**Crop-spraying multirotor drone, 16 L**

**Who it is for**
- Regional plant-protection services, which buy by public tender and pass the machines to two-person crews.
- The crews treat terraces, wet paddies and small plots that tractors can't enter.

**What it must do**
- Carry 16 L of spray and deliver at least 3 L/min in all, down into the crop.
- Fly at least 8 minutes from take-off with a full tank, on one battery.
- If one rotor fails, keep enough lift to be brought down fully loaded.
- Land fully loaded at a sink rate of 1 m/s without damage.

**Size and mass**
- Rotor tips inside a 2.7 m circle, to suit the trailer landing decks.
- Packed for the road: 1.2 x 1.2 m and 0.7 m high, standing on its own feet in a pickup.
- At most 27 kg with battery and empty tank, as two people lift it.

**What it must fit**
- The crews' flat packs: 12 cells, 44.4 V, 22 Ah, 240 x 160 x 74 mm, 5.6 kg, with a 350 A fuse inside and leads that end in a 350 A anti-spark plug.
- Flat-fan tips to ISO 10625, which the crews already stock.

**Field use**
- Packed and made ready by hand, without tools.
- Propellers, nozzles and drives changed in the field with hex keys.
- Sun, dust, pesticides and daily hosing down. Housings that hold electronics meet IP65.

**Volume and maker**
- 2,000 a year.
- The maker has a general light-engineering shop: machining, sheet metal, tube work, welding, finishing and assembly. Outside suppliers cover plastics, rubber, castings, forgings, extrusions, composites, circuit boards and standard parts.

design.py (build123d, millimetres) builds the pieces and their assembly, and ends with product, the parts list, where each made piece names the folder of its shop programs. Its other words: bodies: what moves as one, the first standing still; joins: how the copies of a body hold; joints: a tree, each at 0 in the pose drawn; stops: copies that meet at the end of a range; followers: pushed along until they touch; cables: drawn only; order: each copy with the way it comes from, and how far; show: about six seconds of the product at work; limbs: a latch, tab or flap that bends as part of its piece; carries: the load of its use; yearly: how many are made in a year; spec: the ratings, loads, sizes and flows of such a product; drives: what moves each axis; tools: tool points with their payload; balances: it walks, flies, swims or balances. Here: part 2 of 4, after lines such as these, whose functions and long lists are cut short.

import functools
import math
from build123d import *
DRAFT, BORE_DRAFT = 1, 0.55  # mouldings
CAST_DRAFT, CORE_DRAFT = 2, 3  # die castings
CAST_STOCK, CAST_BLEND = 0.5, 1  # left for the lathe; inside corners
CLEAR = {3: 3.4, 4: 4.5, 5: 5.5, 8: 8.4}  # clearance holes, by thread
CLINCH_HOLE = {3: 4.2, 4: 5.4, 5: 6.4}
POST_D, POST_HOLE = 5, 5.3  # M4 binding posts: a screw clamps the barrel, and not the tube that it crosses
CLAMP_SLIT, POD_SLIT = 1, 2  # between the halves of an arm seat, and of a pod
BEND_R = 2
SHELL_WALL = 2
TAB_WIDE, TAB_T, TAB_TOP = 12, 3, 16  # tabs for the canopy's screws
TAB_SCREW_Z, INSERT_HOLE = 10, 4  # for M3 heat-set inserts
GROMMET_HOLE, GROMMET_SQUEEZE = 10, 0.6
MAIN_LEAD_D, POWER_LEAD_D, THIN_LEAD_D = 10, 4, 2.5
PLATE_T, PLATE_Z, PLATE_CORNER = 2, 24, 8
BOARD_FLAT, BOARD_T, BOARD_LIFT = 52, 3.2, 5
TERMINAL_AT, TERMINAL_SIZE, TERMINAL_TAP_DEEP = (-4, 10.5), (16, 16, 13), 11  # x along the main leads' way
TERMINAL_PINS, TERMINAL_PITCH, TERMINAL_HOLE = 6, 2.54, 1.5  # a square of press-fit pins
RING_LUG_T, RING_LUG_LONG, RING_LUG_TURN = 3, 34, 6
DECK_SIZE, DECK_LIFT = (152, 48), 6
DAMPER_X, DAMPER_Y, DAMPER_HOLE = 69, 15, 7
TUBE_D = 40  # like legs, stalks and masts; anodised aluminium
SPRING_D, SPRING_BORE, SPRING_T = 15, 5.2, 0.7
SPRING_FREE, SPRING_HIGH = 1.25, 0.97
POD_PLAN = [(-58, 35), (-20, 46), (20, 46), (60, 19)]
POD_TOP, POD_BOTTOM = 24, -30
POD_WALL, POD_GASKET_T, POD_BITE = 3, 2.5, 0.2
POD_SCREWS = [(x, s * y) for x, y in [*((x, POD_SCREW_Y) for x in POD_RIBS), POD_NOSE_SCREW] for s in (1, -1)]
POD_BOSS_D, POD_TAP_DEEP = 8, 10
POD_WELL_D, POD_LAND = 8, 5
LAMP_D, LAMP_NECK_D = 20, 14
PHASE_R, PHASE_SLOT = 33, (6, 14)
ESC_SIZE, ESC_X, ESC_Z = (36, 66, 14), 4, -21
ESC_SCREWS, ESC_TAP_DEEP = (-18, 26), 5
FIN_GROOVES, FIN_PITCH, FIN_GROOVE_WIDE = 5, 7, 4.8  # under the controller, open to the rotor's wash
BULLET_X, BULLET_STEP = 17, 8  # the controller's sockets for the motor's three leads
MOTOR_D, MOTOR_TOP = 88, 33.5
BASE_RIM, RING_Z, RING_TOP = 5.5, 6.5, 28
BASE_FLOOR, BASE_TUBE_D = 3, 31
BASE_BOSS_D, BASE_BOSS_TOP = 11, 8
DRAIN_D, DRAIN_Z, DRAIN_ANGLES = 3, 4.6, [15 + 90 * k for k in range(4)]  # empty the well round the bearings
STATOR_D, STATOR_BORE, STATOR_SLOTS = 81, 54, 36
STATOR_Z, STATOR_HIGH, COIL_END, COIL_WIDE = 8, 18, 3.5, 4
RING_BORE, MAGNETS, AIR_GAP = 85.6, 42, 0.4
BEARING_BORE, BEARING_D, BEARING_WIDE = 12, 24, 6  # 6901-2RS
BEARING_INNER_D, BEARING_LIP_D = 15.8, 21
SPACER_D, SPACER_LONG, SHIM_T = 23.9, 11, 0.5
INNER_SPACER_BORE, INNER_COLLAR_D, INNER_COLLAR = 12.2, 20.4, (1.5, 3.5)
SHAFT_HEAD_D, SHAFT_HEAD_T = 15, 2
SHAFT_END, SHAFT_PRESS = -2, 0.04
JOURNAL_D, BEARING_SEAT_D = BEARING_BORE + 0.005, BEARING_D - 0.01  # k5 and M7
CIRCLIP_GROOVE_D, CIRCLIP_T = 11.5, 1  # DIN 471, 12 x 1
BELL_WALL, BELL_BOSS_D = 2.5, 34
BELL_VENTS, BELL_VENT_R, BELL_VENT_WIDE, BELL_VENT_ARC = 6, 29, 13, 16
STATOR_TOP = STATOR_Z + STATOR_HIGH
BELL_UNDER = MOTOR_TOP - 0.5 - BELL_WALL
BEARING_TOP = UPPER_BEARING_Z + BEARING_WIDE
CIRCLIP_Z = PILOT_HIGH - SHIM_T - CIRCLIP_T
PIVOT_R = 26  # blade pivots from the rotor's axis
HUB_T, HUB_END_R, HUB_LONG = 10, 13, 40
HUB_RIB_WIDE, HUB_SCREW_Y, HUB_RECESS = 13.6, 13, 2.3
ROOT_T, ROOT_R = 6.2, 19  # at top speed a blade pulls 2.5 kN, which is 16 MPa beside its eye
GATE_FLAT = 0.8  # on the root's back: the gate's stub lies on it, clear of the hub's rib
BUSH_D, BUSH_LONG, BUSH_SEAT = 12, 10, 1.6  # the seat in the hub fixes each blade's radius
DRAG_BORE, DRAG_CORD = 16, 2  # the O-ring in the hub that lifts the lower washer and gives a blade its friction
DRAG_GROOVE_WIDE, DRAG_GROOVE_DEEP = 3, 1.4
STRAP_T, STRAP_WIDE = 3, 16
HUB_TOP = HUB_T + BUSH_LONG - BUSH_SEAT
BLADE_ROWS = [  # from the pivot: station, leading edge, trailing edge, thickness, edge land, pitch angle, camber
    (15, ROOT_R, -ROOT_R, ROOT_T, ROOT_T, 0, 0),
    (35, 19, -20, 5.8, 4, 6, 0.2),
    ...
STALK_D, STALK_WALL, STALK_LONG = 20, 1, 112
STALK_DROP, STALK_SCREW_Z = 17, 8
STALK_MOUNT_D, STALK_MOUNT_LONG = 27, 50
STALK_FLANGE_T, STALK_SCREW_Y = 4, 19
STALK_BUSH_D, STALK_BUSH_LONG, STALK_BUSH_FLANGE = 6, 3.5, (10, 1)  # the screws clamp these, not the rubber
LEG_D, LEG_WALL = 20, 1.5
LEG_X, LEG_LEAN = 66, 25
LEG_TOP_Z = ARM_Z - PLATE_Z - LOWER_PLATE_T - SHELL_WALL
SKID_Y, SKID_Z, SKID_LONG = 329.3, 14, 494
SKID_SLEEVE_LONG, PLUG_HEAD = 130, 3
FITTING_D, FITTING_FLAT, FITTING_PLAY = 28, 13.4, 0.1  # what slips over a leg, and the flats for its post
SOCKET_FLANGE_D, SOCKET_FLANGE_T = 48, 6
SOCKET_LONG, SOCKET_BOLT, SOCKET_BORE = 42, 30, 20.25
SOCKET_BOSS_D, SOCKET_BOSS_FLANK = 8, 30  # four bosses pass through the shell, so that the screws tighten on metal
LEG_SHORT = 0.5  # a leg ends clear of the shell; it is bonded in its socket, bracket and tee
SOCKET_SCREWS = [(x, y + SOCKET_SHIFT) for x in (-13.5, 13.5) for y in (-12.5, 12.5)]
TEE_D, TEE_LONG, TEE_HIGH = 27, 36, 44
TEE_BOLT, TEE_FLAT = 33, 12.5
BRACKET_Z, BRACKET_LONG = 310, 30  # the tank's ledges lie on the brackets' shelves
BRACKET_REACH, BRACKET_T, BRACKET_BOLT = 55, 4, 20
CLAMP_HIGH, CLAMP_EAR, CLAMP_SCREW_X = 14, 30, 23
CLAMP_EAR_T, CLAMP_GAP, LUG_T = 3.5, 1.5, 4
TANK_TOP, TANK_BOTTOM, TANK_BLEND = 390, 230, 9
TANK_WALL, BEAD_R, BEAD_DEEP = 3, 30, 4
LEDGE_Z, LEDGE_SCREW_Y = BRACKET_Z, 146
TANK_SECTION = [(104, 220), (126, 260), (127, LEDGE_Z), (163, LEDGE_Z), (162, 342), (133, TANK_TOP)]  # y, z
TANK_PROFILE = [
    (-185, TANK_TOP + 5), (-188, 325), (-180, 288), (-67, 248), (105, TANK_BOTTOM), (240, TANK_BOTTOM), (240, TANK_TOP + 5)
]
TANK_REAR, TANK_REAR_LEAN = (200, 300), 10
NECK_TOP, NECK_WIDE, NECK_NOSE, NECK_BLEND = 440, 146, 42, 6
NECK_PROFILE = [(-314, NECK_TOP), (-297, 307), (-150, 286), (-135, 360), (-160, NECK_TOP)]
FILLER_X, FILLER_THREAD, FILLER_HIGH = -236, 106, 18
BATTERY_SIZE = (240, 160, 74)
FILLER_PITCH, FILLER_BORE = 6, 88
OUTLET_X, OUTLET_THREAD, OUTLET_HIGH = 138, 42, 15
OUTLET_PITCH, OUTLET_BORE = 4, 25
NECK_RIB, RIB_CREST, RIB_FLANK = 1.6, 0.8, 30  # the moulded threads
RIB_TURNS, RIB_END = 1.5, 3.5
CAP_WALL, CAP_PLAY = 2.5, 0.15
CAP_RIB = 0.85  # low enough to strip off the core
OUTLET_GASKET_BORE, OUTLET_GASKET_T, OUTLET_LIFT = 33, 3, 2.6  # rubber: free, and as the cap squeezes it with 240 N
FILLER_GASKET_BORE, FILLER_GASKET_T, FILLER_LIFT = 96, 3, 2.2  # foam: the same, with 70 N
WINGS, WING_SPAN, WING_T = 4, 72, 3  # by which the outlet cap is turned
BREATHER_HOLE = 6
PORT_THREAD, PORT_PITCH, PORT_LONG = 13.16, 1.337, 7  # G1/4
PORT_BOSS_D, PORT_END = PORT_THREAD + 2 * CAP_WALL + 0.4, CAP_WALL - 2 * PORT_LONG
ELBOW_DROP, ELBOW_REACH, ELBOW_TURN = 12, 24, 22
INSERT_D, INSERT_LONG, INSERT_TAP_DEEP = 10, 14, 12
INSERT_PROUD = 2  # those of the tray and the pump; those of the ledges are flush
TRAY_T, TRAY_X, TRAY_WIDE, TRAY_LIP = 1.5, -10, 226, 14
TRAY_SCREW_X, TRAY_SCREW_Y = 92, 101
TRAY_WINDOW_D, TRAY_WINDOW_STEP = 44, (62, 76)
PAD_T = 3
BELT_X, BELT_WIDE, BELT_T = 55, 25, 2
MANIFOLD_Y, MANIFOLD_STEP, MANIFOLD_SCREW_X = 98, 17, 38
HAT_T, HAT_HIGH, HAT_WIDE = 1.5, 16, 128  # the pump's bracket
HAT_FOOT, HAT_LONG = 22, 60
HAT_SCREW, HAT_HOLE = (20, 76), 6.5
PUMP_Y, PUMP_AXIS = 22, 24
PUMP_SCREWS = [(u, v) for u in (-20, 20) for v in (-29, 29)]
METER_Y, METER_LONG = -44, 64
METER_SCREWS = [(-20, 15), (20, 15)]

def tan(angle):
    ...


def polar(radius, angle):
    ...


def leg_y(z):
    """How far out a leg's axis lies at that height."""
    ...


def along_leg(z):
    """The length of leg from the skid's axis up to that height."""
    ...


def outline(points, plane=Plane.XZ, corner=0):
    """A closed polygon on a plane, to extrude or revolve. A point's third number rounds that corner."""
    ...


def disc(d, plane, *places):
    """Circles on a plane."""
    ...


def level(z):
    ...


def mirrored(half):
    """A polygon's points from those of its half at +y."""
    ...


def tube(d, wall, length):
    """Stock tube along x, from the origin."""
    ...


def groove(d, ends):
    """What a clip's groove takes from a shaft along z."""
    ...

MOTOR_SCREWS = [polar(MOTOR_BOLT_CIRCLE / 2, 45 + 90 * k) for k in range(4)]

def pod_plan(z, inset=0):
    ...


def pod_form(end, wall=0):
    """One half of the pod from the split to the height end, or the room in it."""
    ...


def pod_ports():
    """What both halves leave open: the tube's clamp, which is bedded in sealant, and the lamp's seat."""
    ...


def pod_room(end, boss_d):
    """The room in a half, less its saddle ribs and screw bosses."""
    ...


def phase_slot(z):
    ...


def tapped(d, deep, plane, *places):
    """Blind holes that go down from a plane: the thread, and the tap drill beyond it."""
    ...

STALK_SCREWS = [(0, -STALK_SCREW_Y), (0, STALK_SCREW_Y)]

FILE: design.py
def fin_grooves():
    """Across the pod's underside, but for the bosses of the stalk's screws."""
    with BuildPart() as grooves:
        with BuildSketch(level(POD_BOTTOM)):
            with Locations((ESC_X, 0)), GridLocations(FIN_PITCH, 0, FIN_GROOVES, 1):
                Rectangle(FIN_GROOVE_WIDE, 3 * POD_PLAN[1][1])
        extrude(amount=ESC_Z - POD_WALL - POD_BOTTOM, taper=CORE_DRAFT)
        fillet(grooves.edges().filter_by(Axis.Y).group_by(Axis.Z)[-1], CAST_BLEND)
        extrude(
            disc(POD_BOSS_D + 5, level(POD_BOTTOM), *STALK_SCREWS), ESC_Z - POD_BOTTOM, taper=-CORE_DRAFT, mode=Mode.SUBTRACT
        )
    return grooves.part


def pod_bottom_casting():
    well, high = POD_BOTTOM + POD_LAND + POD_SLIT / 2, ESC_Z - POD_BOTTOM
    with BuildPart() as bed:  # the speed controller's whole base lies on it, in thermal paste
        with BuildSketch(level(POD_BOTTOM)):
            with Locations((ESC_X, 0)):
                Rectangle(ESC_SIZE[0] + 3.5, 3 * POD_PLAN[1][1])
        extrude(amount=high, taper=CORE_DRAFT)
        extrude(disc(POD_BOSS_D + 1, level(POD_BOTTOM), *((x, 0) for x in ESC_SCREWS)), high, taper=CORE_DRAFT)
        add(pod_form(POD_BOTTOM), mode=Mode.INTERSECT)
    with BuildPart() as pod:
        add(pod_form(POD_BOTTOM))
        add(pod_room(POD_BOTTOM, POD_WELL_D + 3.5), mode=Mode.SUBTRACT)
        add(bed.part)
        add(fin_grooves(), mode=Mode.SUBTRACT)
        add(pod_ports(), mode=Mode.SUBTRACT)
        # when the clamp has bitten, the two screws at the nose close on metal, and so limit the gasket's squeeze
        extrude(disc(POD_BOSS_D + 1, level(-POD_SLIT / 2), *POD_SCREWS[-2:]), POD_SLIT - POD_BITE, taper=CORE_DRAFT)
        extrude(disc(
            POD_WELL_D - 2 * well * tan(CAST_DRAFT), level(POD_BOTTOM), *POD_SCREWS
        ), -well, taper=CAST_DRAFT, mode=Mode.SUBTRACT)
        extrude(
            disc(CLEAR[4] + 0.7, level(POD_SLIT / 2), *POD_SCREWS), -POD_LAND - POD_SLIT, taper=CORE_DRAFT, mode=Mode.SUBTRACT
        )
    return pod.part


def make_pod_bottom():
    with BuildPart() as pod:
        add(pod_bottom_casting())
        extrude(disc(4, level(POD_BOTTOM), *STALK_SCREWS), ESC_Z - POD_BOTTOM, mode=Mode.SUBTRACT)
        add(tapped(3, ESC_TAP_DEEP, level(ESC_Z), *((x, 0) for x in ESC_SCREWS)), mode=Mode.SUBTRACT)
    return pod.part


def make_pod_gasket():
    # one side of the pod's joint, from the tube to the lamp
    with BuildPart() as gasket:
        with BuildSketch():
            add(pod_plan(0))
            add(pod_plan(0, POD_WALL + 0.2), mode=Mode.SUBTRACT)
            add(outline([
                (-80, TUBE_D / 2), (0, TUBE_D / 2), (0, LAMP_NECK_D / 2), (80, LAMP_NECK_D / 2), (80, 60), (-80, 60)
            ], Plane.XY), mode=Mode.INTERSECT)
        extrude(amount=POD_GASKET_T)
    return gasket.part


# ---------------------------------------------------------------- motors and propellers


def motor_base_casting():
    """With stock on the foot, in the bearing bore and on the stator's seat."""
    r, bore, seat, cast = MOTOR_D / 2, BEARING_D / 2 - CAST_STOCK, STATOR_BORE / 2 + CAST_STOCK, tan(CAST_DRAFT)
    with BuildPart() as base:
        revolve(outline([
            (bore, -CAST_STOCK),
            (r, -CAST_STOCK),
            (r - 0.3, BASE_RIM),
            (r - 2.3, BASE_RIM),
            (r - 2.6, BASE_FLOOR),
            (seat + 1.6, BASE_FLOOR, 0.6),
            (seat + 1.3, STATOR_Z + CAST_STOCK),
            (seat + 0.5, STATOR_Z + CAST_STOCK),
            (seat, STATOR_TOP),
            (seat - 2.5, STATOR_TOP),
            (seat - 2.5 - (STATOR_TOP - BASE_FLOOR) * cast, BASE_FLOOR, CAST_BLEND),
            (BASE_TUBE_D / 2, BASE_FLOOR, CAST_BLEND),
            (BASE_TUBE_D / 2 - (STATOR_TOP - BASE_FLOOR) * cast, STATOR_TOP),
            (BEARING_LIP_D / 2 - 1, STATOR_TOP),
            (BEARING_LIP_D / 2 - 0.9, BEARING_TOP - CAST_STOCK),
            (bore - BEARING_TOP * cast, BEARING_TOP - CAST_STOCK),
        ]), Axis.Z)
        extrude(disc(BASE_BOSS_D, level(BASE_FLOOR), *MOTOR_SCREWS), BASE_BOSS_TOP - BASE_FLOOR, taper=CORE_DRAFT)
        extrude(phase_slot(BASE_FLOOR), -BASE_FLOOR - CAST_STOCK, taper=5, mode=Mode.SUBTRACT)
        with BuildSketch(level(BASE_RIM)):  # air comes in, and water runs out, through the rim
            with PolarLocations(r - 1, 12, 15):
                Rectangle(6, 12)
        extrude(amount=BASE_FLOOR - BASE_RIM, taper=10, mode=Mode.SUBTRACT)
    return base.part


BASE_BORE = [
    (BEARING_SEAT_D / 2 + 0.4, 0), (BEARING_SEAT_D / 2, 0.4), (BEARING_SEAT_D / 2, BEARING_TOP),
    (BEARING_LIP_D / 2, BEARING_TOP), (BEARING_LIP_D / 2, STATOR_TOP),
]
BASE_SEAT = [
    (STATOR_BORE / 2 - 0.52, STATOR_TOP),
    (STATOR_BORE / 2 - 0.02, STATOR_TOP - 0.5),
    (STATOR_BORE / 2 - 0.02, STATOR_Z),
    (STATOR_BORE / 2 + 3, STATOR_Z),
]


def make_motor_base():
    with BuildPart() as base:
        add(motor_base_casting())
        revolve(outline([*BASE_BORE, (0, STATOR_TOP), (0, -1), (MOTOR_D, -1), (MOTOR_D, 0)]), Axis.Z, mode=Mode.SUBTRACT)
        revolve(outline([*BASE_SEAT, (BASE_SEAT[-1][0], STATOR_TOP)]), Axis.Z, mode=Mode.SUBTRACT)
        extrude(disc(4, Plane.XY, *MOTOR_SCREWS), BASE_BOSS_TOP, mode=Mode.SUBTRACT)
        for angle in DRAIN_ANGLES:
            through_seat = Plane.YZ.rotated((0, 0, angle)).offset(STATOR_BORE / 2 - 5)
            extrude(disc(DRAIN_D, through_seat, (0, DRAIN_Z)), 10, mode=Mode.SUBTRACT)
    return base.part


def make_bearing_spacer():
    # between the outer rings of the two bearings
    with BuildPart() as spacer:
        with BuildSketch():
            Circle(SPACER_D / 2)
            Circle(BEARING_LIP_D / 2, mode=Mode.SUBTRACT)
        extrude(amount=SPACER_LONG)
    return spacer.part


def make_inner_spacer():
    # between the inner rings, so that the shaft is pressed in without loading the balls; its collar centres it
    r, collar, (low, high) = BEARING_INNER_D / 2, INNER_COLLAR_D / 2, INNER_COLLAR
    with BuildPart() as spacer:
        revolve(outline([
            (INNER_SPACER_BORE / 2, 0), (r, 0), (r, low), (collar, low), (collar, high), (r, high), (r, SPACER_LONG),
            (INNER_SPACER_BORE / 2, SPACER_LONG),
        ]), Axis.Z)
    return spacer.part


def motor_bell_casting():
    """With stock on the hub's face, the spigot, the nose and in the bore."""
    r, under = MOTOR_D / 2, BELL_UNDER
    spigot, boss = RING_BORE / 2 + CAST_STOCK, STATOR_TOP + 0.7
    with BuildPart() as bell:
        revolve(outline([
            (BEARING_BORE / 2 - 1, MOTOR_TOP + CAST_STOCK),
            (BELL_BOSS_D / 2 + 2, MOTOR_TOP + CAST_STOCK),
            (BELL_BOSS_D / 2 + 3, MOTOR_TOP - 0.5),
            (r - 2.2, MOTOR_TOP - 0.5),
            (r - 0.2, MOTOR_TOP - 2.5),
            (r, RING_TOP - CAST_STOCK),
            (spigot, RING_TOP - CAST_STOCK),
            (spigot - 0.1, STATOR_TOP + 0.2),
            (spigot - 2.4, STATOR_TOP + 0.2),
            (spigot - 2.8, under, CAST_BLEND),
            (BELL_BOSS_D / 2 + 0.3, under, CAST_BLEND),
            (BELL_BOSS_D / 2, boss),
            (BEARING_INNER_D / 2, boss, CAST_BLEND),
            (BEARING_INNER_D / 2 - 0.15, BEARING_TOP - CAST_STOCK),
            (BEARING_BORE / 2 - 0.5, BEARING_TOP - CAST_STOCK),
        ]), Axis.Z)
        with BuildSketch(level(MOTOR_TOP)):
            for k in range(BELL_VENTS):
                with BuildLine(mode=Mode.PRIVATE) as middle:
                    CenterArc((0, 0), BELL_VENT_R, 360 * (k + 0.5) / BELL_VENTS - BELL_VENT_ARC / 2, BELL_VENT_ARC)
                SlotArc(middle.wire(), BELL_VENT_WIDE)
        extrude(amount=under - MOTOR_TOP, taper=5, mode=Mode.SUBTRACT)
    return bell.part


BELL_BORE = [(BEARING_BORE / 2 + 0.3, BEARING_TOP), (BEARING_BORE / 2, BEARING_TOP + 0.3), (BEARING_BORE / 2, MOTOR_TOP + 1)]
BELL_SPIGOT = [
    (RING_BORE / 2 - 0.42, STATOR_TOP + 0.2),
    (RING_BORE / 2 - 0.02, STATOR_TOP + 0.6),
    (RING_BORE / 2 - 0.02, RING_TOP),
    (MOTOR_D / 2 + 1, RING_TOP),
]
HUB_SCREWS = [(0, -HUB_SCREW_Y), (0, HUB_SCREW_Y)]


def make_motor_bell():
    # with its magnet ring and shaft it is balanced to G6.3, by dabs of balancing compound under its rim
    with BuildPart() as bell:
        add(motor_bell_casting())
        revolve(outline([
            *BELL_BORE, (0, MOTOR_TOP + 1), (0, BEARING_TOP - 1), (BEARING_D / 2, BEARING_TOP - 1),
            (BEARING_D / 2, BEARING_TOP),
        ]), Axis.Z, mode=Mode.SUBTRACT)
        revolve(outline([*BELL_SPIGOT, (BELL_SPIGOT[-1][0], BELL_SPIGOT[0][1])]), Axis.Z, mode=Mode.SUBTRACT)
        extrude(disc(MOTOR_D, level(MOTOR_TOP)), 1, mode=Mode.SUBTRACT)
        extrude(disc(4, level(MOTOR_TOP), *HUB_SCREWS), STATOR_TOP - MOTOR_TOP, mode=Mode.SUBTRACT)
    return bell.part


SHAFT_PROFILE = [  # from the tip: journal, press seat for the bell, head
    (JOURNAL_D / 2 - 0.5, SHAFT_END),
    (JOURNAL_D / 2, SHAFT_END + 0.5),
    (JOURNAL_D / 2, BEARING_TOP + 0.5),
    ((BEARING_BORE + SHAFT_PRESS) / 2, BEARING_TOP + 1),
    ((BEARING_BORE + SHAFT_PRESS) / 2, MOTOR_TOP),
    (SHAFT_HEAD_D / 2 - 0.02, MOTOR_TOP),
    (SHAFT_HEAD_D / 2 - 0.02, MOTOR_TOP + SHAFT_HEAD_T),
]
CIRCLIP_GROOVE = (CIRCLIP_Z - 0.1, CIRCLIP_Z + CIRCLIP_T)


def make_motor_shaft():
    # its head takes the bell's lift and centres the hub
    with BuildPart() as shaft:
        revolve(outline([(0, SHAFT_END), *SHAFT_PROFILE, (0, MOTOR_TOP + SHAFT_HEAD_T)]), Axis.Z)
        add(groove(CIRCLIP_GROOVE_D, CIRCLIP_GROOVE), mode=Mode.SUBTRACT)
    return shaft.part


PIVOTS = [(-PIVOT_R, 0), (PIVOT_R, 0)]
HUB_WIDE = 2 * (PIVOT_R + HUB_END_R + 1)
HUB_SECTION = [
    (-HUB_WIDE / 2, 0), (HUB_WIDE / 2, 0), (HUB_WIDE / 2, HUB_T), (HUB_RIB_WIDE / 2, HUB_T), (HUB_RIB_WIDE / 2, HUB_TOP),
    (-HUB_RIB_WIDE / 2, HUB_TOP), (-HUB_RIB_WIDE / 2, HUB_T), (-HUB_WIDE / 2, HUB_T),
]


def hub_plan():
    """A lozenge, round about the blade pivots."""
    corner = Vector(HUB_RIB_WIDE / 2 + 2, HUB_LONG / 2)
    reach = corner - Vector(PIVOT_R, 0)
    angle = math.degrees(math.atan2(reach.Y, reach.X) - math.acos(HUB_END_R / reach.length))
    x, y = polar(HUB_END_R, angle)
    with BuildSketch() as plan:
        add(outline(mirrored([(-PIVOT_R - x, y), (-corner.X, corner.Y), (corner.X, corner.Y), (PIVOT_R + x, y)]), Plane.XY))
        with Locations(*PIVOTS):
            Circle(HUB_END_R)
    return plan.sketch


def make_propeller_hub():
    """Cut from a T section. The rib stops the blades as they fold."""
    with BuildPart() as hub:
        extrude(outline(HUB_SECTION), HUB_LONG / 2, both=True)
        extrude(hub_plan(), HUB_TOP, mode=Mode.INTERSECT)
        extrude(disc(SHAFT_HEAD_D, Plane.XY), HUB_RECESS, mode=Mode.SUBTRACT)
        extrude(disc(CLEAR[4], Plane.XY, *HUB_SCREWS), HUB_TOP, mode=Mode.SUBTRACT)
        extrude(disc(5, Plane.XY, *PIVOTS), HUB_T, mode=Mode.SUBTRACT)
        extrude(disc(BUSH_D + 0.04, level(HUB_T), *PIVOTS), -BUSH_SEAT, mode=Mode.SUBTRACT)
        with BuildSketch(level(HUB_T)):
            with Locations(*PIVOTS):
                Circle(DRAG_BORE / 2 + DRAG_GROOVE_WIDE)
                Circle(DRAG_BORE / 2, mode=Mode.SUBTRACT)
        extrude(amount=-DRAG_GROOVE_DEEP, mode=Mode.SUBTRACT)
    return hub.part


def make_blade_strap():
    with BuildPart() as strap:
        with BuildSketch():
            SlotCenterToCenter(2 * PIVOT_R, STRAP_WIDE)
            with Locations(*PIVOTS):
                Circle(CLEAR[5] / 2, mode=Mode.SUBTRACT)
        extrude(amount=STRAP_T)
    return strap.part


def blade_stations(step=20):
    """The rows at even steps, on curves that pass through them and never overshoot."""
    rows = BLADE_ROWS
    rates = [[(v - u) / (b[0] - a[0]) for u, v in zip(a, b)] for a, b in zip(rows, rows[1:])]
    slopes = [
        [1] + [0] * 6,
        *([2 * p * q / (p + q) if p * q > 0 else 0 for p, q in zip(a, b)] for a, b in zip(rates, rates[1:])),
        rates[-1],
    ]
    stations = []
    for x in range(rows[0][0], rows[-1][0] + 1, step):
        k = max(i for i in range(len(rows) - 1) if rows[i][0] <= x)
        h = rows[k + 1][0] - rows[k][0]
        t = (x - rows[k][0]) / h
        stations.append([
            (1 + 2 * t) * (1 - t) ** 2 * a + t * (1 - t) ** 2 * h * p + t * t * (3 - 2 * t) * b + t * t * (t - 1) * h * q
            for a, b, p, q in zip(rows[k], rows[k + 1], slopes[k], slopes[k + 1])
        ])
    return stations


def aerofoil(station, side):
    """The upper (1), mean (0) or lower (-1) line of a section, from the leading edge back."""
    x, lead, trail, thick, land, pitch, camber = station
    points = []
    for k in range(9):
        u = k / 8
        s, y = u * u, lead + (trail - lead) * u * u
        swell = 2.6 * u * (1 - s)
        points.append(Vector(x, y, y * tan(pitch) + camber * 4 * s * (1 - s) + side * (land + (thick - land) * swell) / 2))
    return Edge.make_spline(points, parameters=list(range(9)))


def blade_section(station):
    upper, lower = aerofoil(station, 1), aerofoil(station, -1)
    return Face(Wire([upper, Edge.make_line(upper @ 1, lower @ 1), lower, Edge.make_line(lower @ 0, upper @ 0)]))


@functools.cache
def make_anticlockwise_blade():
    """Origin: the middle of its pivot."""
    # blades are weighed at the tip and paired within 5 g mm, the heavier one scraped; a pair stays together
    with BuildPart() as blade:
        loft([blade_section(station) for station in blade_stations()])
        with BuildSketch():
            Circle(ROOT_R)
            Rectangle(BLADE_ROWS[0][0], 2 * ROOT_R, align=(Align.MIN, Align.CENTER))
            with Locations((-ROOT_R, 0)):
                Rectangle(2 * GATE_FLAT, ROOT_R, mode=Mode.SUBTRACT)
            Circle(BUSH_D / 2 + 0.1, mode=Mode.SUBTRACT)
        extrude(amount=ROOT_T / 2, both=True)
    return blade.part


def make_clockwise_blade():
    with BuildPart() as blade:
        add(mirror(make_anticlockwise_blade(), Plane.XZ, mode=Mode.PRIVATE))
    return blade.part


# ---------------------------------------------------------------- nozzle stalks


def make_stalk_mount():
    """Rubber: its hollow neck lets the stalk swing aside when struck. Origin: the pod's underside."""
    # 80 Shore A, so that the stalk of a folded arm doesn't droop onto the skid
    r = STALK_MOUNT_D / 2
    with BuildPart() as mount:
        with BuildSketch():
            SlotCenterToCenter(2 * STALK_SCREW_Y, 14, rotation=90)
            Circle(r + 2)
            with Locations(*STALK_SCREWS):
                Circle(STALK_BUSH_D / 2, mode=Mode.SUBTRACT)
        extrude(amount=-STALK_FLANGE_T)
        revolve(outline([(0, 0), (r, 0), (r - 0.3, -STALK_DROP), (r - 1.5, -STALK_MOUNT_LONG), (0, -STALK_MOUNT_LONG)]), Axis.Z)
        revolve(outline([
            (0, -STALK_FLANGE_T), (r - 5.5, -STALK_FLANGE_T), (r - 5, -STALK_DROP), (STALK_D / 2, -STALK_DROP),
            (STALK_D / 2, -STALK_MOUNT_LONG), (0, -STALK_MOUNT_LONG),
        ]), Axis.Z, mode=Mode.SUBTRACT)
    return mount.part


def make_stalk():
    """From the nozzle's end."""
    with BuildPart() as stalk:
        add(tube(STALK_D, STALK_WALL, STALK_LONG))
        extrude(disc(CLEAR[3], Plane.XZ, (STALK_SCREW_Z, 0)), STALK_D, mode=Mode.SUBTRACT)
    return stalk.part


# ---------------------------------------------------------------- landing gear


LEG_START = TEE_D / 2 - 1
LEG_LONG = along_leg(LEG_TOP_Z) - LEG_START - LEG_SHORT
LEG_HOLES = [LEG_LONG + LEG_SHORT - SOCKET_BOLT, along_leg(BRACKET_Z) - BRACKET_BOLT - LEG_START]
LEG_PLANE = Plane(Rot(LEG_LEAN, 0, 0))  # square to a leg that leans in from +y


def make_leg():
    """From the foot to its mitred top."""
    with BuildPart() as leg:
        add(tube(LEG_D, LEG_WALL, LEG_LONG + LEG_D))
        split(bisect_by=Plane((LEG_LONG, 0, 0), z_dir=(1, 0, -tan(LEG_LEAN))), keep=Keep.BOTTOM)
        extrude(disc(POST_HOLE, Plane.XZ, *((x, 0) for x in LEG_HOLES)), LEG_D, both=True, mode=Mode.SUBTRACT)
        extrude(disc(POST_HOLE, Plane.XY, (TEE_BOLT - LEG_START, 0)), LEG_D, both=True, mode=Mode.SUBTRACT)
    return leg.part


def make_skid():
    with BuildPart() as skid:
        add(tube(LEG_D, LEG_WALL, SKID_LONG))
        extrude(disc(POST_HOLE, Plane.XY, (SKID_LONG / 2 - LEG_X, 0), (SKID_LONG / 2 + LEG_X, 0)
        ), LEG_D, both=True, mode=Mode.SUBTRACT)
    return skid.part


def make_skid_sleeve():
    return tube(2 * SKID_Z, SKID_Z - LEG_D / 2, SKID_SLEEVE_LONG)


def tee_cores():
    """The bore for the skid, and the leg's socket with a ledge for its end."""
    bore, half = (LEG_D + FITTING_PLAY) / 2, TEE_LONG / 2
    mouth, top = bore + half * tan(BORE_DRAFT), bore + (TEE_HIGH - LEG_START) * tan(BORE_DRAFT)
    with BuildPart() as skid:
        revolve(outline([(-half, 0), (-half, mouth), (0, bore), (half, mouth), (half, 0)], Plane.XY), Axis.X)
    with BuildPart() as leg:
        revolve(outline([
            (0, 0), (bore - 1.4, 0), (bore - 1.2, LEG_START), (bore, LEG_START), (top, TEE_HIGH - 0.5),
            (top + 0.5, TEE_HIGH), (0, TEE_HIGH),
        ]), Axis.Z)
        add(skid.part, mode=Mode.SUBTRACT)
    return skid.part, leg.part


def make_skid_tee():
    """The skid runs through along x; the leg comes in from +z."""
    with BuildPart() as tee:
        extrude(disc(TEE_D, Plane.YZ), TEE_LONG / 2, both=True)
        extrude(disc(TEE_D - 0.5, Plane.XY), TEE_HIGH)
        for core in tee_cores():
            add(core, mode=Mode.SUBTRACT)
        bolts = [(0, 0), (0, TEE_BOLT)]
        extrude(disc(POST_HOLE, Plane.XZ, *bolts), TEE_D, both=True, mode=Mode.SUBTRACT)
        for way in (1, -1):
            extrude(disc(9, Plane.XZ.offset(way * TEE_FLAT), *bolts), way * 3, mode=Mode.SUBTRACT)
    return tee.part


def leg_bore(length, draft):
    """A drafted bore along the leg, least at its lower end."""
    with BuildPart() as bore:
        extrude(disc(LEG_D + FITTING_PLAY + 2 * (length + 10) * tan(draft), LEG_PLANE.offset(10)), -length - 10, taper=draft)
    return bore.part


def cross_hole(depth):
    """For a binding post along x through a fitting and its leg."""
    with BuildPart() as hole:
        extrude(disc(POST_HOLE, Plane(LEG_PLANE.offset(-depth).origin, z_dir=(1, 0, 0))), FITTING_D, both=True)
    return hole.part


def leg_socket_casting():
    """Origin: where the leg's axis meets the flange's top. It leaves the die along the leg."""
    with BuildPart() as flange:
        with BuildSketch(LEG_PLANE.offset(15)):
            Circle(SOCKET_FLANGE_D / 2 + 1)
            with Locations((0, 1)):  # leaves a flat for the gate
                Rectangle(2 * SOCKET_FLANGE_D, SOCKET_FLANGE_D + 2, mode=Mode.INTERSECT)
        extrude(amount=-40, taper=CAST_DRAFT)
        split(bisect_by=level(-SOCKET_FLANGE_T))
    with BuildPart() as socket:
        with BuildSketch(LEG_PLANE.offset(10)):
            Circle(FITTING_D / 2 + 1)
            Rectangle(2 * FITTING_FLAT + 2 * (SOCKET_BOLT + 6.5) * tan(DRAFT), 2 * FITTING_D, mode=Mode.INTERSECT)
        extrude(amount=-SOCKET_LONG - 10, taper=DRAFT)
        add(flange.part)
        split(bisect_by=Plane.XY, keep=Keep.BOTTOM)
        extrude(
            disc(SOCKET_BOSS_D + 2 * SHELL_WALL * tan(SOCKET_BOSS_FLANK), Plane.XY, *SOCKET_SCREWS), SHELL_WALL,
            taper=SOCKET_BOSS_FLANK,
        )
        extrude(disc(LEG_D - 2 * CAST_STOCK + 0.5, LEG_PLANE.offset(10)), -SOCKET_LONG - 10, taper=1.5, mode=Mode.SUBTRACT)
    return socket.part


def make_leg_socket():
    with BuildPart() as socket:
        add(leg_socket_casting())
        extrude(disc(SOCKET_BORE, LEG_PLANE.offset(10)), -SOCKET_LONG - 10, mode=Mode.SUBTRACT)
        add(cross_hole(SOCKET_BOLT), mode=Mode.SUBTRACT)
        extrude(disc(4, level(SHELL_WALL), *SOCKET_SCREWS), -SOCKET_FLANGE_T - SHELL_WALL, mode=Mode.SUBTRACT)
    return socket.part


BRACKET_SCREW_Y = LEDGE_SCREW_Y - leg_y(BRACKET_Z)


def tank_bracket_moulding():
    """A shelf on two webs, on a ring round the leg. Origin: where the leg's axis meets the shelf's top."""
    wide = 2 * FITTING_FLAT + 2 * (BRACKET_BOLT + 26.5) * tan(DRAFT)
    with BuildPart() as pocket:
        with BuildSketch(LEG_PLANE.offset(-BRACKET_LONG - 1)):
            Rectangle(2 * FITTING_FLAT - 5, BRACKET_REACH + FITTING_FLAT, align=(Align.CENTER, Align.MAX))
            Circle(FITTING_FLAT - 0.3, mode=Mode.SUBTRACT)
        extrude(amount=BRACKET_LONG + 30, taper=DRAFT)
        split(bisect_by=level(-BRACKET_T), keep=Keep.BOTTOM)
    with BuildPart() as bracket:
        with BuildSketch(LEG_PLANE.offset(30)):
            Circle(wide / 2)
            Rectangle(wide, BRACKET_REACH - 4, align=(Align.CENTER, Align.MAX))
        extrude(amount=-BRACKET_LONG - 30, taper=DRAFT)
        split(bisect_by=Plane.XY, keep=Keep.BOTTOM)
        split(bisect_by=Plane((0, -BRACKET_REACH, -BRACKET_T - 1), z_dir=(0, tan(26), 1)))
        add(pocket.part, mode=Mode.SUBTRACT)
        add(leg_bore(BRACKET_LONG + 1, BORE_DRAFT), mode=Mode.SUBTRACT)
    return bracket.part


def make_tank_bracket():
    with BuildPart() as bracket:
        add(tank_bracket_moulding())
        add(cross_hole(BRACKET_BOLT), mode=Mode.SUBTRACT)
        extrude(disc(CLEAR[5], Plane.XY, (0, BRACKET_SCREW_Y)), -BRACKET_T, mode=Mode.SUBTRACT)
    return bracket.part


def leg_clamp_moulding():
    """A slit collar. The screw that shuts it also carries the power socket or the radio aerial."""
    with BuildPart() as clamp:
        with BuildSketch():
            Circle(LEG_D / 2 + 3)
            Rectangle(CLAMP_EAR, CLAMP_GAP + 2 * CLAMP_EAR_T, align=(Align.MIN, Align.CENTER))
        extrude(amount=CLAMP_HIGH / 2, both=True, taper=0.6)
        with BuildSketch():
            Circle(LEG_D / 2)
            Rectangle(CLAMP_EAR + 1, CLAMP_GAP, align=(Align.MIN, Align.CENTER))
        extrude(amount=CLAMP_HIGH / 2, both=True, mode=Mode.SUBTRACT)
    return clamp.part


def make_leg_clamp():
    with BuildPart() as clamp:
        add(leg_clamp_moulding())
        extrude(disc(CLEAR[4], Plane.XZ, (CLAMP_SCREW_X, 0)), LEG_D, both=True, mode=Mode.SUBTRACT)
    return clamp.part


# ---------------------------------------------------------------- tank and what it carries


# x runs up the tank's rear face
REAR_PLANE = Plane(Pos(TANK_REAR[0], 0, TANK_REAR[1]) * Rot(0, 90 + TANK_REAR_LEAN, 0) * Rot(0, 0, 180))
# the necks' ends, facing out
FILLER, OUTLET = Pos(FILLER_X, 0, NECK_TOP + FILLER_HIGH), Pos(OUTLET_X, 0, TANK_BOTTOM - OUTLET_HIGH) * Rot(180, 0, 0)
TRAY_SCREWS = [(TRAY_X + x, y) for x in (-TRAY_SCREW_X, TRAY_SCREW_X) for y in (-TRAY_SCREW_Y, TRAY_SCREW_Y)]
HAT_SCREWS = [(u, v) for u in (-HAT_SCREW[0], HAT_SCREW[0]) for v in (-HAT_SCREW[1], HAT_SCREW[1])]


def insert_places():
    """The mouths of the tank's twelve threaded inserts, facing out: under the ledges, on top and at the rear."""
    return [
        *(
            Pos(x, y, LEDGE_Z) * Rot(180, 0, 0)
            for y, way in ((LEDGE_SCREW_Y, 1), (-LEDGE_SCREW_Y, -1))
            for x in (-way * LEG_X, way * LEG_X)
        ),
        *(Pos(x, y, TANK_TOP + INSERT_PROUD) for x, y in TRAY_SCREWS),
        *(REAR_PLANE.location * Pos(u, v, INSERT_PROUD) for u, v in HAT_SCREWS),
    ]


@functools.cache
def tank_form():
    """The outside, as the mould has it, without its two necks."""
    with BuildPart() as neck:
        extrude(outline(NECK_PROFILE), NECK_WIDE / 2, both=True)
        nose = NECK_PROFILE[0][0]
        for way in (1, -1):
            split(bisect_by=Plane((nose, way * (NECK_WIDE / 2 - NECK_NOSE + 6), NECK_TOP), z_dir=(1, -way, 0.1)))
            split(bisect_by=Plane((0, way * NECK_WIDE / 2, 325), z_dir=(0, -way, -0.03)))
            split(bisect_by=Plane((0, way * NECK_WIDE / 2, 325), z_dir=(0, -way, 0.1)))
        fillet(neck.edges(), TANK_BLEND)
    with BuildPart() as tank:
        extrude(outline([*TANK_SECTION, *((-y, z) for y, z in reversed(TANK_SECTION))], Plane.YZ), 300, both=True)
        extrude(outline(TANK_PROFILE), 200, both=True, mode=Mode.INTERSECT)
        split(bisect_by=REAR_PLANE, keep=Keep.BOTTOM)
        split(bisect_by=Plane((208, 0, 365), z_dir=(-1, 0, -0.4)))
        fillet(tank.edges(), TANK_BLEND)
        plain = tank.part
        add(neck.part)
        fillet(new_edges(plain, neck.part, combined=tank.part), NECK_BLEND)
    return tank.part


def thread_rib(crest, foot, pitch, top, stock=0):
    """A right-handed rib about z, between two radii, that ends at the height top. Stock carries its flanks on outward."""
    low, half = top - RIB_TURNS * pitch, RIB_CREST / 2 + abs(crest - foot) * tan(RIB_FLANK)
    tip, land = crest + stock, RIB_CREST / 2 - stock * tan(RIB_FLANK)
    with BuildPart() as half_turn:
        with BuildLine(mode=Mode.PRIVATE) as path:
            Helix(pitch, pitch / 2, crest, center=(0, 0, low))
        sweep(outline([
            (foot, low - half), (tip + 0.03, low - land), (tip - 0.03, low + land), (foot, low + half)
        ]), path.line, is_frenet=True)
    return [Pos(0, 0, k * pitch / 2) * Rot(0, 0, 180 * k) * half_turn.part for k in range(int(2 * RIB_TURNS))]


def insert_room(wall=0):
    """An insert from its mouth down, or the boss that a wall makes round it."""
    r, floor = INSERT_D / 2 + wall, -INSERT_LONG - wall
    with BuildPart() as room:
        revolve(outline([(0, 0), (r, 0), (r, floor, wall) if wall else (r, floor), (0, floor)]), Axis.Z)
    return room.part


@functools.cache
def tank_outside(wall=0, stock=0):
    """With both necks shut, as it leaves the mould; with a wall, the room in it."""
    with BuildPart() as tank:
        add(tank_form())
        if wall:
            offset(amount=-wall)
        for top, d, pitch, high in (
            (FILLER, FILLER_THREAD, FILLER_PITCH, FILLER_HIGH), (OUTLET, OUTLET_THREAD, OUTLET_PITCH, OUTLET_HIGH)
        ):
            r = d / 2 - NECK_RIB - wall
            extrude(disc(2 * r, Plane(top).offset(stock - wall)), wall - stock - high - 5)
            if wall:
                fillet([
                    e
                    for e in tank.edges().filter_by(GeomType.CIRCLE)
                    if abs(e.radius - r) < 0.01 and (e.arc_center - Plane(top).offset(-high - wall).origin).length < 0.01
                ], wall)
            else:
                end = Plane(top).offset(stock).origin
                chamfer([e for e in tank.edges().filter_by(GeomType.CIRCLE) if (e.arc_center - end).length < 0.01], 1 + stock)
                for rib in thread_rib(d / 2, r - 0.3, pitch, -RIB_END, stock):
                    add(top * rib)
        # two beads stiffen the top, under the battery's straps
        extrude(disc(
            2 * (BEAD_R + wall), Plane.XZ, *((TRAY_X + x, TANK_TOP + BEAD_R - BEAD_DEEP) for x in (-BELT_X, BELT_X))
        ), TRAY_WIDE, both=True, mode=Mode.SUBTRACT)
        with Locations(*insert_places()):
            add(insert_room(wall), mode=Mode.SUBTRACT)
    return tank.part


def make_tank():
    """In the product's own coordinates. Its two necks carry moulded threads."""
    with BuildPart() as tank:
        add(tank_outside())
        add(tank_outside(TANK_WALL), mode=Mode.SUBTRACT)
        extrude(disc(FILLER_BORE, level(NECK_TOP + FILLER_HIGH), (FILLER_X, 0)), -TANK_WALL - 1, mode=Mode.SUBTRACT)
        extrude(disc(OUTLET_BORE, level(TANK_BOTTOM - OUTLET_HIGH), (OUTLET_X, 0)), TANK_WALL + 1, mode=Mode.SUBTRACT)
    return tank.part

def screw_cap(thread, pitch, deep, grips, lift):
    """Mouth down; origin in the middle of its ceiling, which stands lift over the neck's end. Its low rib strips off the core."""
    r = thread / 2 + CAP_PLAY
    under = RIB_CREST + (CAP_RIB - CAP_PLAY) * tan(RIB_FLANK) + 0.01  # the cap's rib bears under the neck's
    with BuildPart() as cap:
        revolve(outline([
            (0, 0), (r - 0.12, 0), (r - 0.12 + deep * tan(0.75), -deep + 0.5), (r + 0.6, -deep),
            (r + CAP_WALL + 0.3, -deep), (r + CAP_WALL, CAP_WALL - 1), (r + CAP_WALL - 1, CAP_WALL), (0, CAP_WALL),
        ]), Axis.Z)
        extrude(disc(3, level(-deep), *(polar(r + CAP_WALL + 0.2, 360 * k / grips) for k in range(grips))), deep, taper=DRAFT)
        for rib in thread_rib(r - CAP_RIB, r + 0.3, pitch, -lift - RIB_END - under):
            add(rib)
    return cap.part


FILLER_CAP_DEEP, OUTLET_CAP_DEEP = FILLER_HIGH, OUTLET_HIGH + 0.5


def make_filler_cap():
    with BuildPart() as cap:
        add(screw_cap(FILLER_THREAD, FILLER_PITCH, FILLER_CAP_DEEP, 24, FILLER_LIFT))
        extrude(disc(BREATHER_HOLE, Plane.XY), CAP_WALL, mode=Mode.SUBTRACT)  # for the breather
    return cap.part


def outlet_cap_moulding():
    with BuildPart() as cap:
        add(screw_cap(OUTLET_THREAD, OUTLET_PITCH, OUTLET_CAP_DEEP, 12, OUTLET_LIFT - OUTLET_PITCH * ELBOW_TURN / 360))
        root = OUTLET_THREAD / 2 + CAP_WALL
        with BuildSketch(level(-OUTLET_CAP_DEEP)):
            with PolarLocations((root + WING_SPAN / 2 - 1) / 2, WINGS):
                SlotOverall(WING_SPAN / 2 - root + 1, WING_T)
        extrude(amount=OUTLET_CAP_DEEP + 1, taper=DRAFT)
        extrude(disc(PORT_BOSS_D, Plane.XY), PORT_END, taper=DRAFT)
        extrude(disc(PORT_THREAD - 1.6, level(PORT_END)), CAP_WALL - PORT_END, taper=DRAFT, mode=Mode.SUBTRACT)
    return cap.part


def make_outlet_cap():
    # with a G1/4 port for the suction elbow and the strainer
    with BuildPart() as cap:
        add(outlet_cap_moulding())
        extrude(disc(PORT_THREAD, level(CAP_WALL)), PORT_END - CAP_WALL, mode=Mode.SUBTRACT)
    return cap.part


def ring(outside, bore, thick):
    with BuildPart() as flat:
        with BuildSketch():
            Circle(outside / 2)
            Circle(bore / 2, mode=Mode.SUBTRACT)
        extrude(amount=thick)
    return flat.part


def make_filler_gasket():
    """Closed-cell polyethylene: it bears on the neck itself, outside the screen's rim."""
    return ring(FILLER_THREAD + 1, FILLER_GASKET_BORE, FILLER_GASKET_T)


def make_outlet_gasket():
    return ring(OUTLET_THREAD, OUTLET_GASKET_BORE, OUTLET_GASKET_T)


TRAY_HALF = BATTERY_SIZE[0] / 2 + 1 - BEND_R  # where its lip begins to bend
TRAY_LIP_WIDE = BATTERY_SIZE[1] - 20
MANIFOLD_SCREWS = [(x, y) for y in (MANIFOLD_Y, -MANIFOLD_Y) for x in (-MANIFOLD_SCREW_X, MANIFOLD_SCREW_X)]


def tray_plan(reach):
    """The tray's outline and holes, with a tongue for the lip that goes out to reach."""
    with BuildSketch() as plan:
        RectangleRounded(2 * TRAY_HALF - 4, TRAY_WIDE, 8)
        Rectangle(reach, TRAY_LIP_WIDE, align=(Align.MAX, Align.CENTER))
        with GridLocations(2 * BELT_X, BATTERY_SIZE[1] + BELT_T, 2, 2):
            SlotCenterToCenter(BELT_WIDE + 1, BELT_T + 2, mode=Mode.SUBTRACT)
        with GridLocations(*TRAY_WINDOW_STEP, 3, 2):
            Circle(TRAY_WINDOW_D / 2, mode=Mode.SUBTRACT)
        with GridLocations(2 * TRAY_SCREW_X, 2 * TRAY_SCREW_Y, 2, 2):
            Circle(CLEAR[5] / 2 + 0.5, mode=Mode.SUBTRACT)
        with Locations(*MANIFOLD_SCREWS):
            Circle(CLINCH_HOLE[3] / 2, mode=Mode.SUBTRACT)
    return plan.sketch


def make_battery_tray():
    """Open at the rear: the battery slides in against the lip."""
    # too thin to tumble: its edges and the straps' slots are broken 0.3 with a brush before it is anodised
    with BuildPart() as tray:
        extrude(tray_plan(TRAY_HALF), TRAY_T)
        with BuildSketch(Plane.XZ):
            with Locations((-TRAY_HALF, TRAY_T + BEND_R)):
                Circle(BEND_R + TRAY_T)
                Circle(BEND_R, mode=Mode.SUBTRACT)
                Rectangle(TRAY_LIP, TRAY_LIP, align=(Align.MAX, Align.MAX), mode=Mode.INTERSECT)
            with Locations((-TRAY_HALF - BEND_R, TRAY_T + BEND_R)):
                Rectangle(TRAY_T, TRAY_LIP - TRAY_T - BEND_R, align=(Align.MAX, Align.MIN))
        extrude(amount=TRAY_LIP_WIDE / 2, both=True)
    return tray.part


def make_battery_pad():
    with BuildPart() as pad:
        with BuildSketch():
            RectangleRounded(BATTERY_SIZE[0] - 10, BATTERY_SIZE[1] - 10, 8)
        extrude(amount=PAD_T)
    return pad.part


HAT_NUTS = [*((u, PUMP_Y + v) for u, v in PUMP_SCREWS), *((u, METER_Y + v) for u, v in METER_SCREWS)]


def make_pump_bracket():
    """A top-hat section that carries the pump and the flow meter on the tank's rear."""
    half, foot = HAT_WIDE / 2, HAT_WIDE / 2 + HAT_FOOT
    with BuildPart() as hat:
        with BuildSketch(Plane.YZ) as section:
            add(outline([
                (-foot, 0), (-half + HAT_T, 0), (-half + HAT_T, HAT_HIGH - HAT_T), (half - HAT_T, HAT_HIGH - HAT_T),
                (half - HAT_T, 0), (foot, 0), (foot, HAT_T), (half, HAT_T), (half, HAT_HIGH), (-half, HAT_HIGH),
                (-half, HAT_T), (-foot, HAT_T),
            ], Plane.XY))
            for heights, radius in (((0, HAT_HIGH), BEND_R + HAT_T), ((HAT_T, HAT_HIGH - HAT_T), BEND_R)):
                fillet([
                    v
                    for v in section.vertices()
                    if half - HAT_T - 0.01 < abs(v.X) < half + 0.01 and any(abs(v.Y - z) < 0.01 for z in heights)
                ], radius)
        extrude(amount=HAT_LONG / 2, both=True)
        extrude(disc(HAT_HOLE, Plane.XY, *HAT_SCREWS), HAT_T, mode=Mode.SUBTRACT)
        extrude(disc(CLINCH_HOLE[4], level(HAT_HIGH), *HAT_NUTS), -HAT_T, mode=Mode.SUBTRACT)
    return hat.part


# ---------------------------------------------------------------- bought parts


def turned(points):
    with BuildPart() as part:
        revolve(outline(points), Axis.Z)
    return part.part


def hexagon(flats, z):
    with BuildSketch(level(z)) as sketch:
        RegularPolygon(flats / 2, 6, major_radius=False)
    return sketch.sketch


def rounded_block(size, corner, edge=0, z=0, at=(0, 0)):
    with BuildPart() as block:
        with BuildSketch(level(z)):
            with Locations(at):
                RectangleRounded(size[0], size[1], corner)
        extrude(amount=size[2])
        if edge:
            fillet(block.faces().sort_by(Axis.Z)[-1].edges(), edge)
    return block.part


def make_cap_screw(d, length):
    """ISO 4762."""
    head, key = {3: (5.5, 2.5), 4: (7, 3), 5: (8.5, 4), 8: (13, 6)}[d]
    with BuildPart() as screw:
        revolve(outline([
            (0, d), (head / 2 - d / 12, d), (head / 2, d * 0.9), (head / 2, 0), (d / 2, 0), (d / 2, d * 0.12 - length),
            (d * 0.38, -length), (0, -length),
        ]), Axis.Z)
        extrude(hexagon(key, d), -d * 0.55, mode=Mode.SUBTRACT)
    return screw.part


def make_button_screw(d, length):
    """ISO 7380."""
    head, key, high = 1.9 * d, {3: 2, 4: 2.5, 5: 3}[d], 0.55 * d
    with BuildPart() as screw:
        with BuildSketch(Plane.XZ):
            with BuildLine():
                Polyline(
                    (d * 0.38, high), (0, high), (0, -length), (d * 0.38, -length), (d / 2, d * 0.12 - length), (d / 2, 0),
                    (head / 2, 0), (head / 2, d * 0.08),
                )
                RadiusArc((head / 2, d * 0.08), (d * 0.38, high), -d * 1.2)
            make_face()
        revolve(axis=Axis.Z)
        extrude(hexagon(key, high), -d * 0.33, mode=Mode.SUBTRACT)
    return screw.part


def make_lock_nut(d):
    """ISO 10511."""
    flats, body, high = {4: (7, 3.2, 5), 5: (8, 4.7, 6.2)}[d]
    with BuildPart() as nut:
        extrude(hexagon(flats, 0), body)
        revolve(outline([(0, body), (flats * 0.47, body), (flats * 0.47, high - 0.5), (flats * 0.4, high), (0, high)]), Axis.Z)
        extrude(disc(d, Plane.XY), high, mode=Mode.SUBTRACT)
    return nut.part


POST_TAP_DEEP = 10


def make_binding_post(length):
    """Origin: the barrel's open end, which its screw's head meets."""
    head, high = 8, 2
    with BuildPart() as post:
        revolve(outline([
            (2, 0), (POST_D / 2, 0), (POST_D / 2, -length), (head / 2, -length), (head / 2, 0.6 - length - high),
            (head / 2 - 1, -length - high), (0, -length - high), (0, -POST_TAP_DEEP), (2, -POST_TAP_DEEP),
        ]), Axis.Z)
        extrude(hexagon(2.5, -length - high), high, mode=Mode.SUBTRACT)
    return post.part


def make_drag_ring():
    """An O-ring; its middle plane at z = 0."""
    with BuildPart() as o_ring:
        Torus((DRAG_BORE + DRAG_CORD) / 2, DRAG_CORD / 2)
    return o_ring.part


def make_stalk_bush():
    """From the end that bears on the pod."""
    (flange, thick), bore = STALK_BUSH_FLANGE, 4.3 / 2
    return turned([
        (bore, 0), (STALK_BUSH_D / 2, 0), (STALK_BUSH_D / 2, STALK_BUSH_LONG), (flange / 2, STALK_BUSH_LONG),
        (flange / 2, STALK_BUSH_LONG + thick), (bore, STALK_BUSH_LONG + thick),
    ])


def make_breather():
    # a duckbill that lets air in as the pump draws, and no liquid out; z = 0 under the cap
    r = BREATHER_HOLE / 2
    return turned([
        (2, CAP_WALL + 1), (r + 1.5, CAP_WALL + 1), (r + 1.5, CAP_WALL), (r + 0.2, CAP_WALL), (r + 0.2, 0), (r + 0.7, 0),
        (r, -2), (1.6, -8), (1, -8), (2, -2),
    ])


def make_clinch_nut(d):
    outside, high = {3: (6.3, 1.5), 4: (7.9, 2), 5: (8.7, 2)}[d]
    return turned([
        (d / 2, -0.9), (CLINCH_HOLE[d] / 2, -0.9), (CLINCH_HOLE[d] / 2, 0), (outside / 2, 0), (outside / 2, high),
        (d / 2, high),
    ])


def make_shell_insert():
    return turned([(1.5, 0), (INSERT_HOLE / 2, 0), (INSERT_HOLE / 2, -TAB_T), (1.5, -TAB_T)])


def make_tank_insert():
    # its knurl keys it in the plastic
    with BuildPart() as insert:
        add(insert_room())
        extrude(disc(5, Plane.XY), -INSERT_TAP_DEEP, mode=Mode.SUBTRACT)
    return insert.part


def make_grommet(lead, hole_d=GROMMET_HOLE):
    """Its pierced skin closes round one lead."""
    # slit at one side, to go round a lead that has its ends on
    bore, hole = lead / 2, hole_d / 2
    seat = hole + GROMMET_SQUEEZE
    return turned([
        (bore, 2), (hole + 2, 2), (hole + 2, 0), (seat, 0), (seat, -SHELL_WALL), (hole + 1, -SHELL_WALL),
        (hole + 0.5, -SHELL_WALL - 2), (bore, -SHELL_WALL - 2),
    ])


def make_body_vent():
    """Air passes four ports under its hood and the membrane behind them; water doesn't."""
    # the membrane is left out
    hole = GROMMET_HOLE / 2
    with BuildPart() as vent:
        revolve(outline([
            (0, 5), (hole + 2, 5), (hole + 3, 4), (hole + 3, 0), (hole, 0), (hole, -SHELL_WALL), (hole + 1, -SHELL_WALL),
            (hole + 0.5, -SHELL_WALL - 2), (hole - 2, -SHELL_WALL - 2), (hole - 2, 3.5), (0, 3.5),
        ]), Axis.Z)
        for plane in (Plane.XZ, Plane.YZ):
            extrude(disc(1.5, plane, (0, 2.5)), GROMMET_HOLE, both=True, mode=Mode.SUBTRACT)
    return vent.part


def make_board_terminal():
    """A brass block, pressed into the board by its pins; z = 0 on the board."""
    with BuildPart() as terminal:
        add(rounded_block(TERMINAL_SIZE, 0.5))
        with BuildSketch():
            with GridLocations(TERMINAL_PITCH, TERMINAL_PITCH, TERMINAL_PINS, TERMINAL_PINS):
                Circle(TERMINAL_HOLE / 2 + 0.02)
        extrude(amount=-BOARD_T)
        extrude(disc(8, level(TERMINAL_SIZE[2])), -TERMINAL_TAP_DEEP, mode=Mode.SUBTRACT)
    return terminal.part


def make_cable_lug():
    """Crimped on a main lead, which comes from +x; its barrel is sleeved."""
    barrel, wide = Plane.YZ.shift_origin((0, 0, MAIN_LEAD_D / 2 + 0.5)), TERMINAL_SIZE[1] - 1
    with BuildPart() as lug:
        with BuildSketch():
            with Locations((wide / 4, 0)):
                SlotCenterToCenter(wide / 2, wide)
            Circle(CLEAR[8] / 2, mode=Mode.SUBTRACT)
        extrude(amount=RING_LUG_T)
        extrude(disc(MAIN_LEAD_D + 1, barrel.offset(RING_LUG_LONG)), 10 - RING_LUG_LONG)
        extrude(disc(MAIN_LEAD_D, barrel.offset(RING_LUG_LONG)), -6, mode=Mode.SUBTRACT)
    return lug.part


PHASE_LEAD_D, PHASE_LANES = 3, (-4, 0, 4)


def make_phase_grommet():
    """Shuts the slot by which the three phase leads pass from the pod into the motor."""
    wide, long = PHASE_SLOT
    with BuildPart() as grommet:
        for grow, low, high in (
            (0.2, -POD_WALL, BASE_FLOOR), (2, -POD_WALL - 1.2, -POD_WALL), (0.8, BASE_FLOOR, BASE_FLOOR + 1)
        ):
            with BuildSketch(level(low)):
                SlotOverall(long + grow, wide + grow, rotation=90)
            extrude(amount=high - low)
        extrude(disc(PHASE_LEAD_D, Plane.XY, *((0, y) for y in PHASE_LANES)), 2 * POD_WALL, both=True, mode=Mode.SUBTRACT)
    return grommet.part


def make_damper():
    """A silicone ball with a groove at each end; z = 0 on the top plate."""
    half = [
        (2, -PLATE_T - 1.5), (4.5, -PLATE_T - 1.5), (5, -PLATE_T), (DAMPER_HOLE / 2, -PLATE_T), (DAMPER_HOLE / 2, 0),
        (5, 0), (6, 2),
    ]
    return turned([*half, *((r, DECK_LIFT - z) for r, z in reversed(half))])


def make_disc_spring():
    """DIN 2093, as it is pressed; it stands on its inner edge."""
    bore, rim, dish = SPRING_BORE / 2, SPRING_D / 2, SPRING_HIGH - SPRING_T
    return turned([(bore, 0), (rim, dish), (rim, SPRING_HIGH), (bore, SPRING_T)])


def make_circlip():
    """DIN 471, 12 x 1."""
    inner, lug, gap = CIRCLIP_GROOVE_D / 2, 3.3, 3.3
    with BuildPart() as clip:
        with BuildSketch():
            with Locations((0, 0.35)):
                Circle(inner + 1.45)
            with Locations((0, -0.6 * inner)):
                Rectangle(3 * gap, inner + lug, align=(Align.CENTER, Align.MAX))
            Circle(inner + lug, mode=Mode.INTERSECT)
            Circle(inner, mode=Mode.SUBTRACT)
            Rectangle(gap, inner + 2 * lug, align=(Align.CENTER, Align.MAX), mode=Mode.SUBTRACT)
            with Locations((-gap, -6.6), (gap, -6.6)):
                Circle(0.85, mode=Mode.SUBTRACT)
        extrude(amount=CIRCLIP_T)
    return clip.part


def make_bearing_outer():
    """The outer ring with its balls and seals."""
    inner, outer = BEARING_INNER_D / 2 + 0.05, BEARING_D / 2
    return turned([
        (inner, 0.3), (outer - 1.8, 0.3), (outer - 1.8, 0), (outer, 0), (outer, BEARING_WIDE), (outer - 1.8, BEARING_WIDE),
        (outer - 1.8, BEARING_WIDE - 0.3), (inner, BEARING_WIDE - 0.3),
    ])


def make_stator():
    # laminations with 36 wound teeth
    tip, yoke = STATOR_D / 2, STATOR_BORE / 2 + 3.5
    with BuildPart() as stator:
        with BuildSketch(level(STATOR_Z)):
            Circle(tip)
            with PolarLocations(tip, STATOR_SLOTS, 180 / STATOR_SLOTS):
                Rectangle(2 * (tip - yoke), 1.6, mode=Mode.SUBTRACT)
            Circle(STATOR_BORE / 2, mode=Mode.SUBTRACT)
        extrude(amount=STATOR_HIGH)
        with BuildPart(mode=Mode.PRIVATE) as coil:
            with BuildSketch(Plane.YZ.offset(yoke)):
                with Locations((0, STATOR_Z + STATOR_HIGH / 2)):
                    SlotOverall(STATOR_HIGH + 2 * COIL_END, COIL_WIDE, rotation=90)
            extrude(amount=tip - yoke - 1.8)
        with PolarLocations(0, STATOR_SLOTS):
            add(coil.part)
    return stator.part


def make_magnet_ring():
    """The steel ring that is the motor's outside, with 42 magnets bonded in it."""
    with BuildPart() as rotor:
        with BuildSketch(level(STATOR_Z)):
            Circle(RING_BORE / 2 + 0.5)
            Circle(STATOR_D / 2 + AIR_GAP, mode=Mode.SUBTRACT)
            with PolarLocations(RING_BORE / 2, MAGNETS):
                Rectangle(5, 1.5, mode=Mode.SUBTRACT)
        extrude(amount=STATOR_HIGH)
        revolve(outline([
            (RING_BORE / 2, RING_Z), (MOTOR_D / 2, RING_Z), (MOTOR_D / 2, RING_TOP), (RING_BORE / 2, RING_TOP)
        ]), Axis.Z)
    return rotor.part


def make_speed_controller():
    # potted on a flat base with two ears; the motor's leads plug into its top
    ears = [(x - ESC_X, 0) for x in ESC_SCREWS]
    with BuildPart() as esc:
        add(rounded_block(ESC_SIZE, 3, 1))
        with BuildSketch():
            SlotCenterToCenter(ESC_SCREWS[1] - ESC_SCREWS[0], 8)
            with Locations(*ears):
                Circle(CLEAR[3] / 2, mode=Mode.SUBTRACT)
        extrude(amount=2)
        sockets = [(BULLET_X - ESC_X, k * BULLET_STEP) for k in (-1, 0, 1)]
        extrude(disc(6.5, level(ESC_SIZE[2]), *sockets), 2)
        extrude(disc(4, level(ESC_SIZE[2] + 2), *sockets), -8, mode=Mode.SUBTRACT)
    return esc.part


def make_lamp():
    """Along z, outward from the pod's nose; the two halves close on its neck."""
    # the neck is the rubber grommet that the lamp is sold in
    neck, r = LAMP_NECK_D / 2, LAMP_D / 2
    with BuildPart() as lamp:
        revolve(outline([
            (0, -9), (r - 1.5, -9), (r - 1.5, -POD_WALL - 0.4), (neck, -POD_WALL - 0.4), (neck, 0), (r, 0), (r, 6), (0, 6)
        ]), Axis.Z)
        fillet(lamp.faces().sort_by(Axis.Z)[-1].edges(), 4)
    return lamp.part
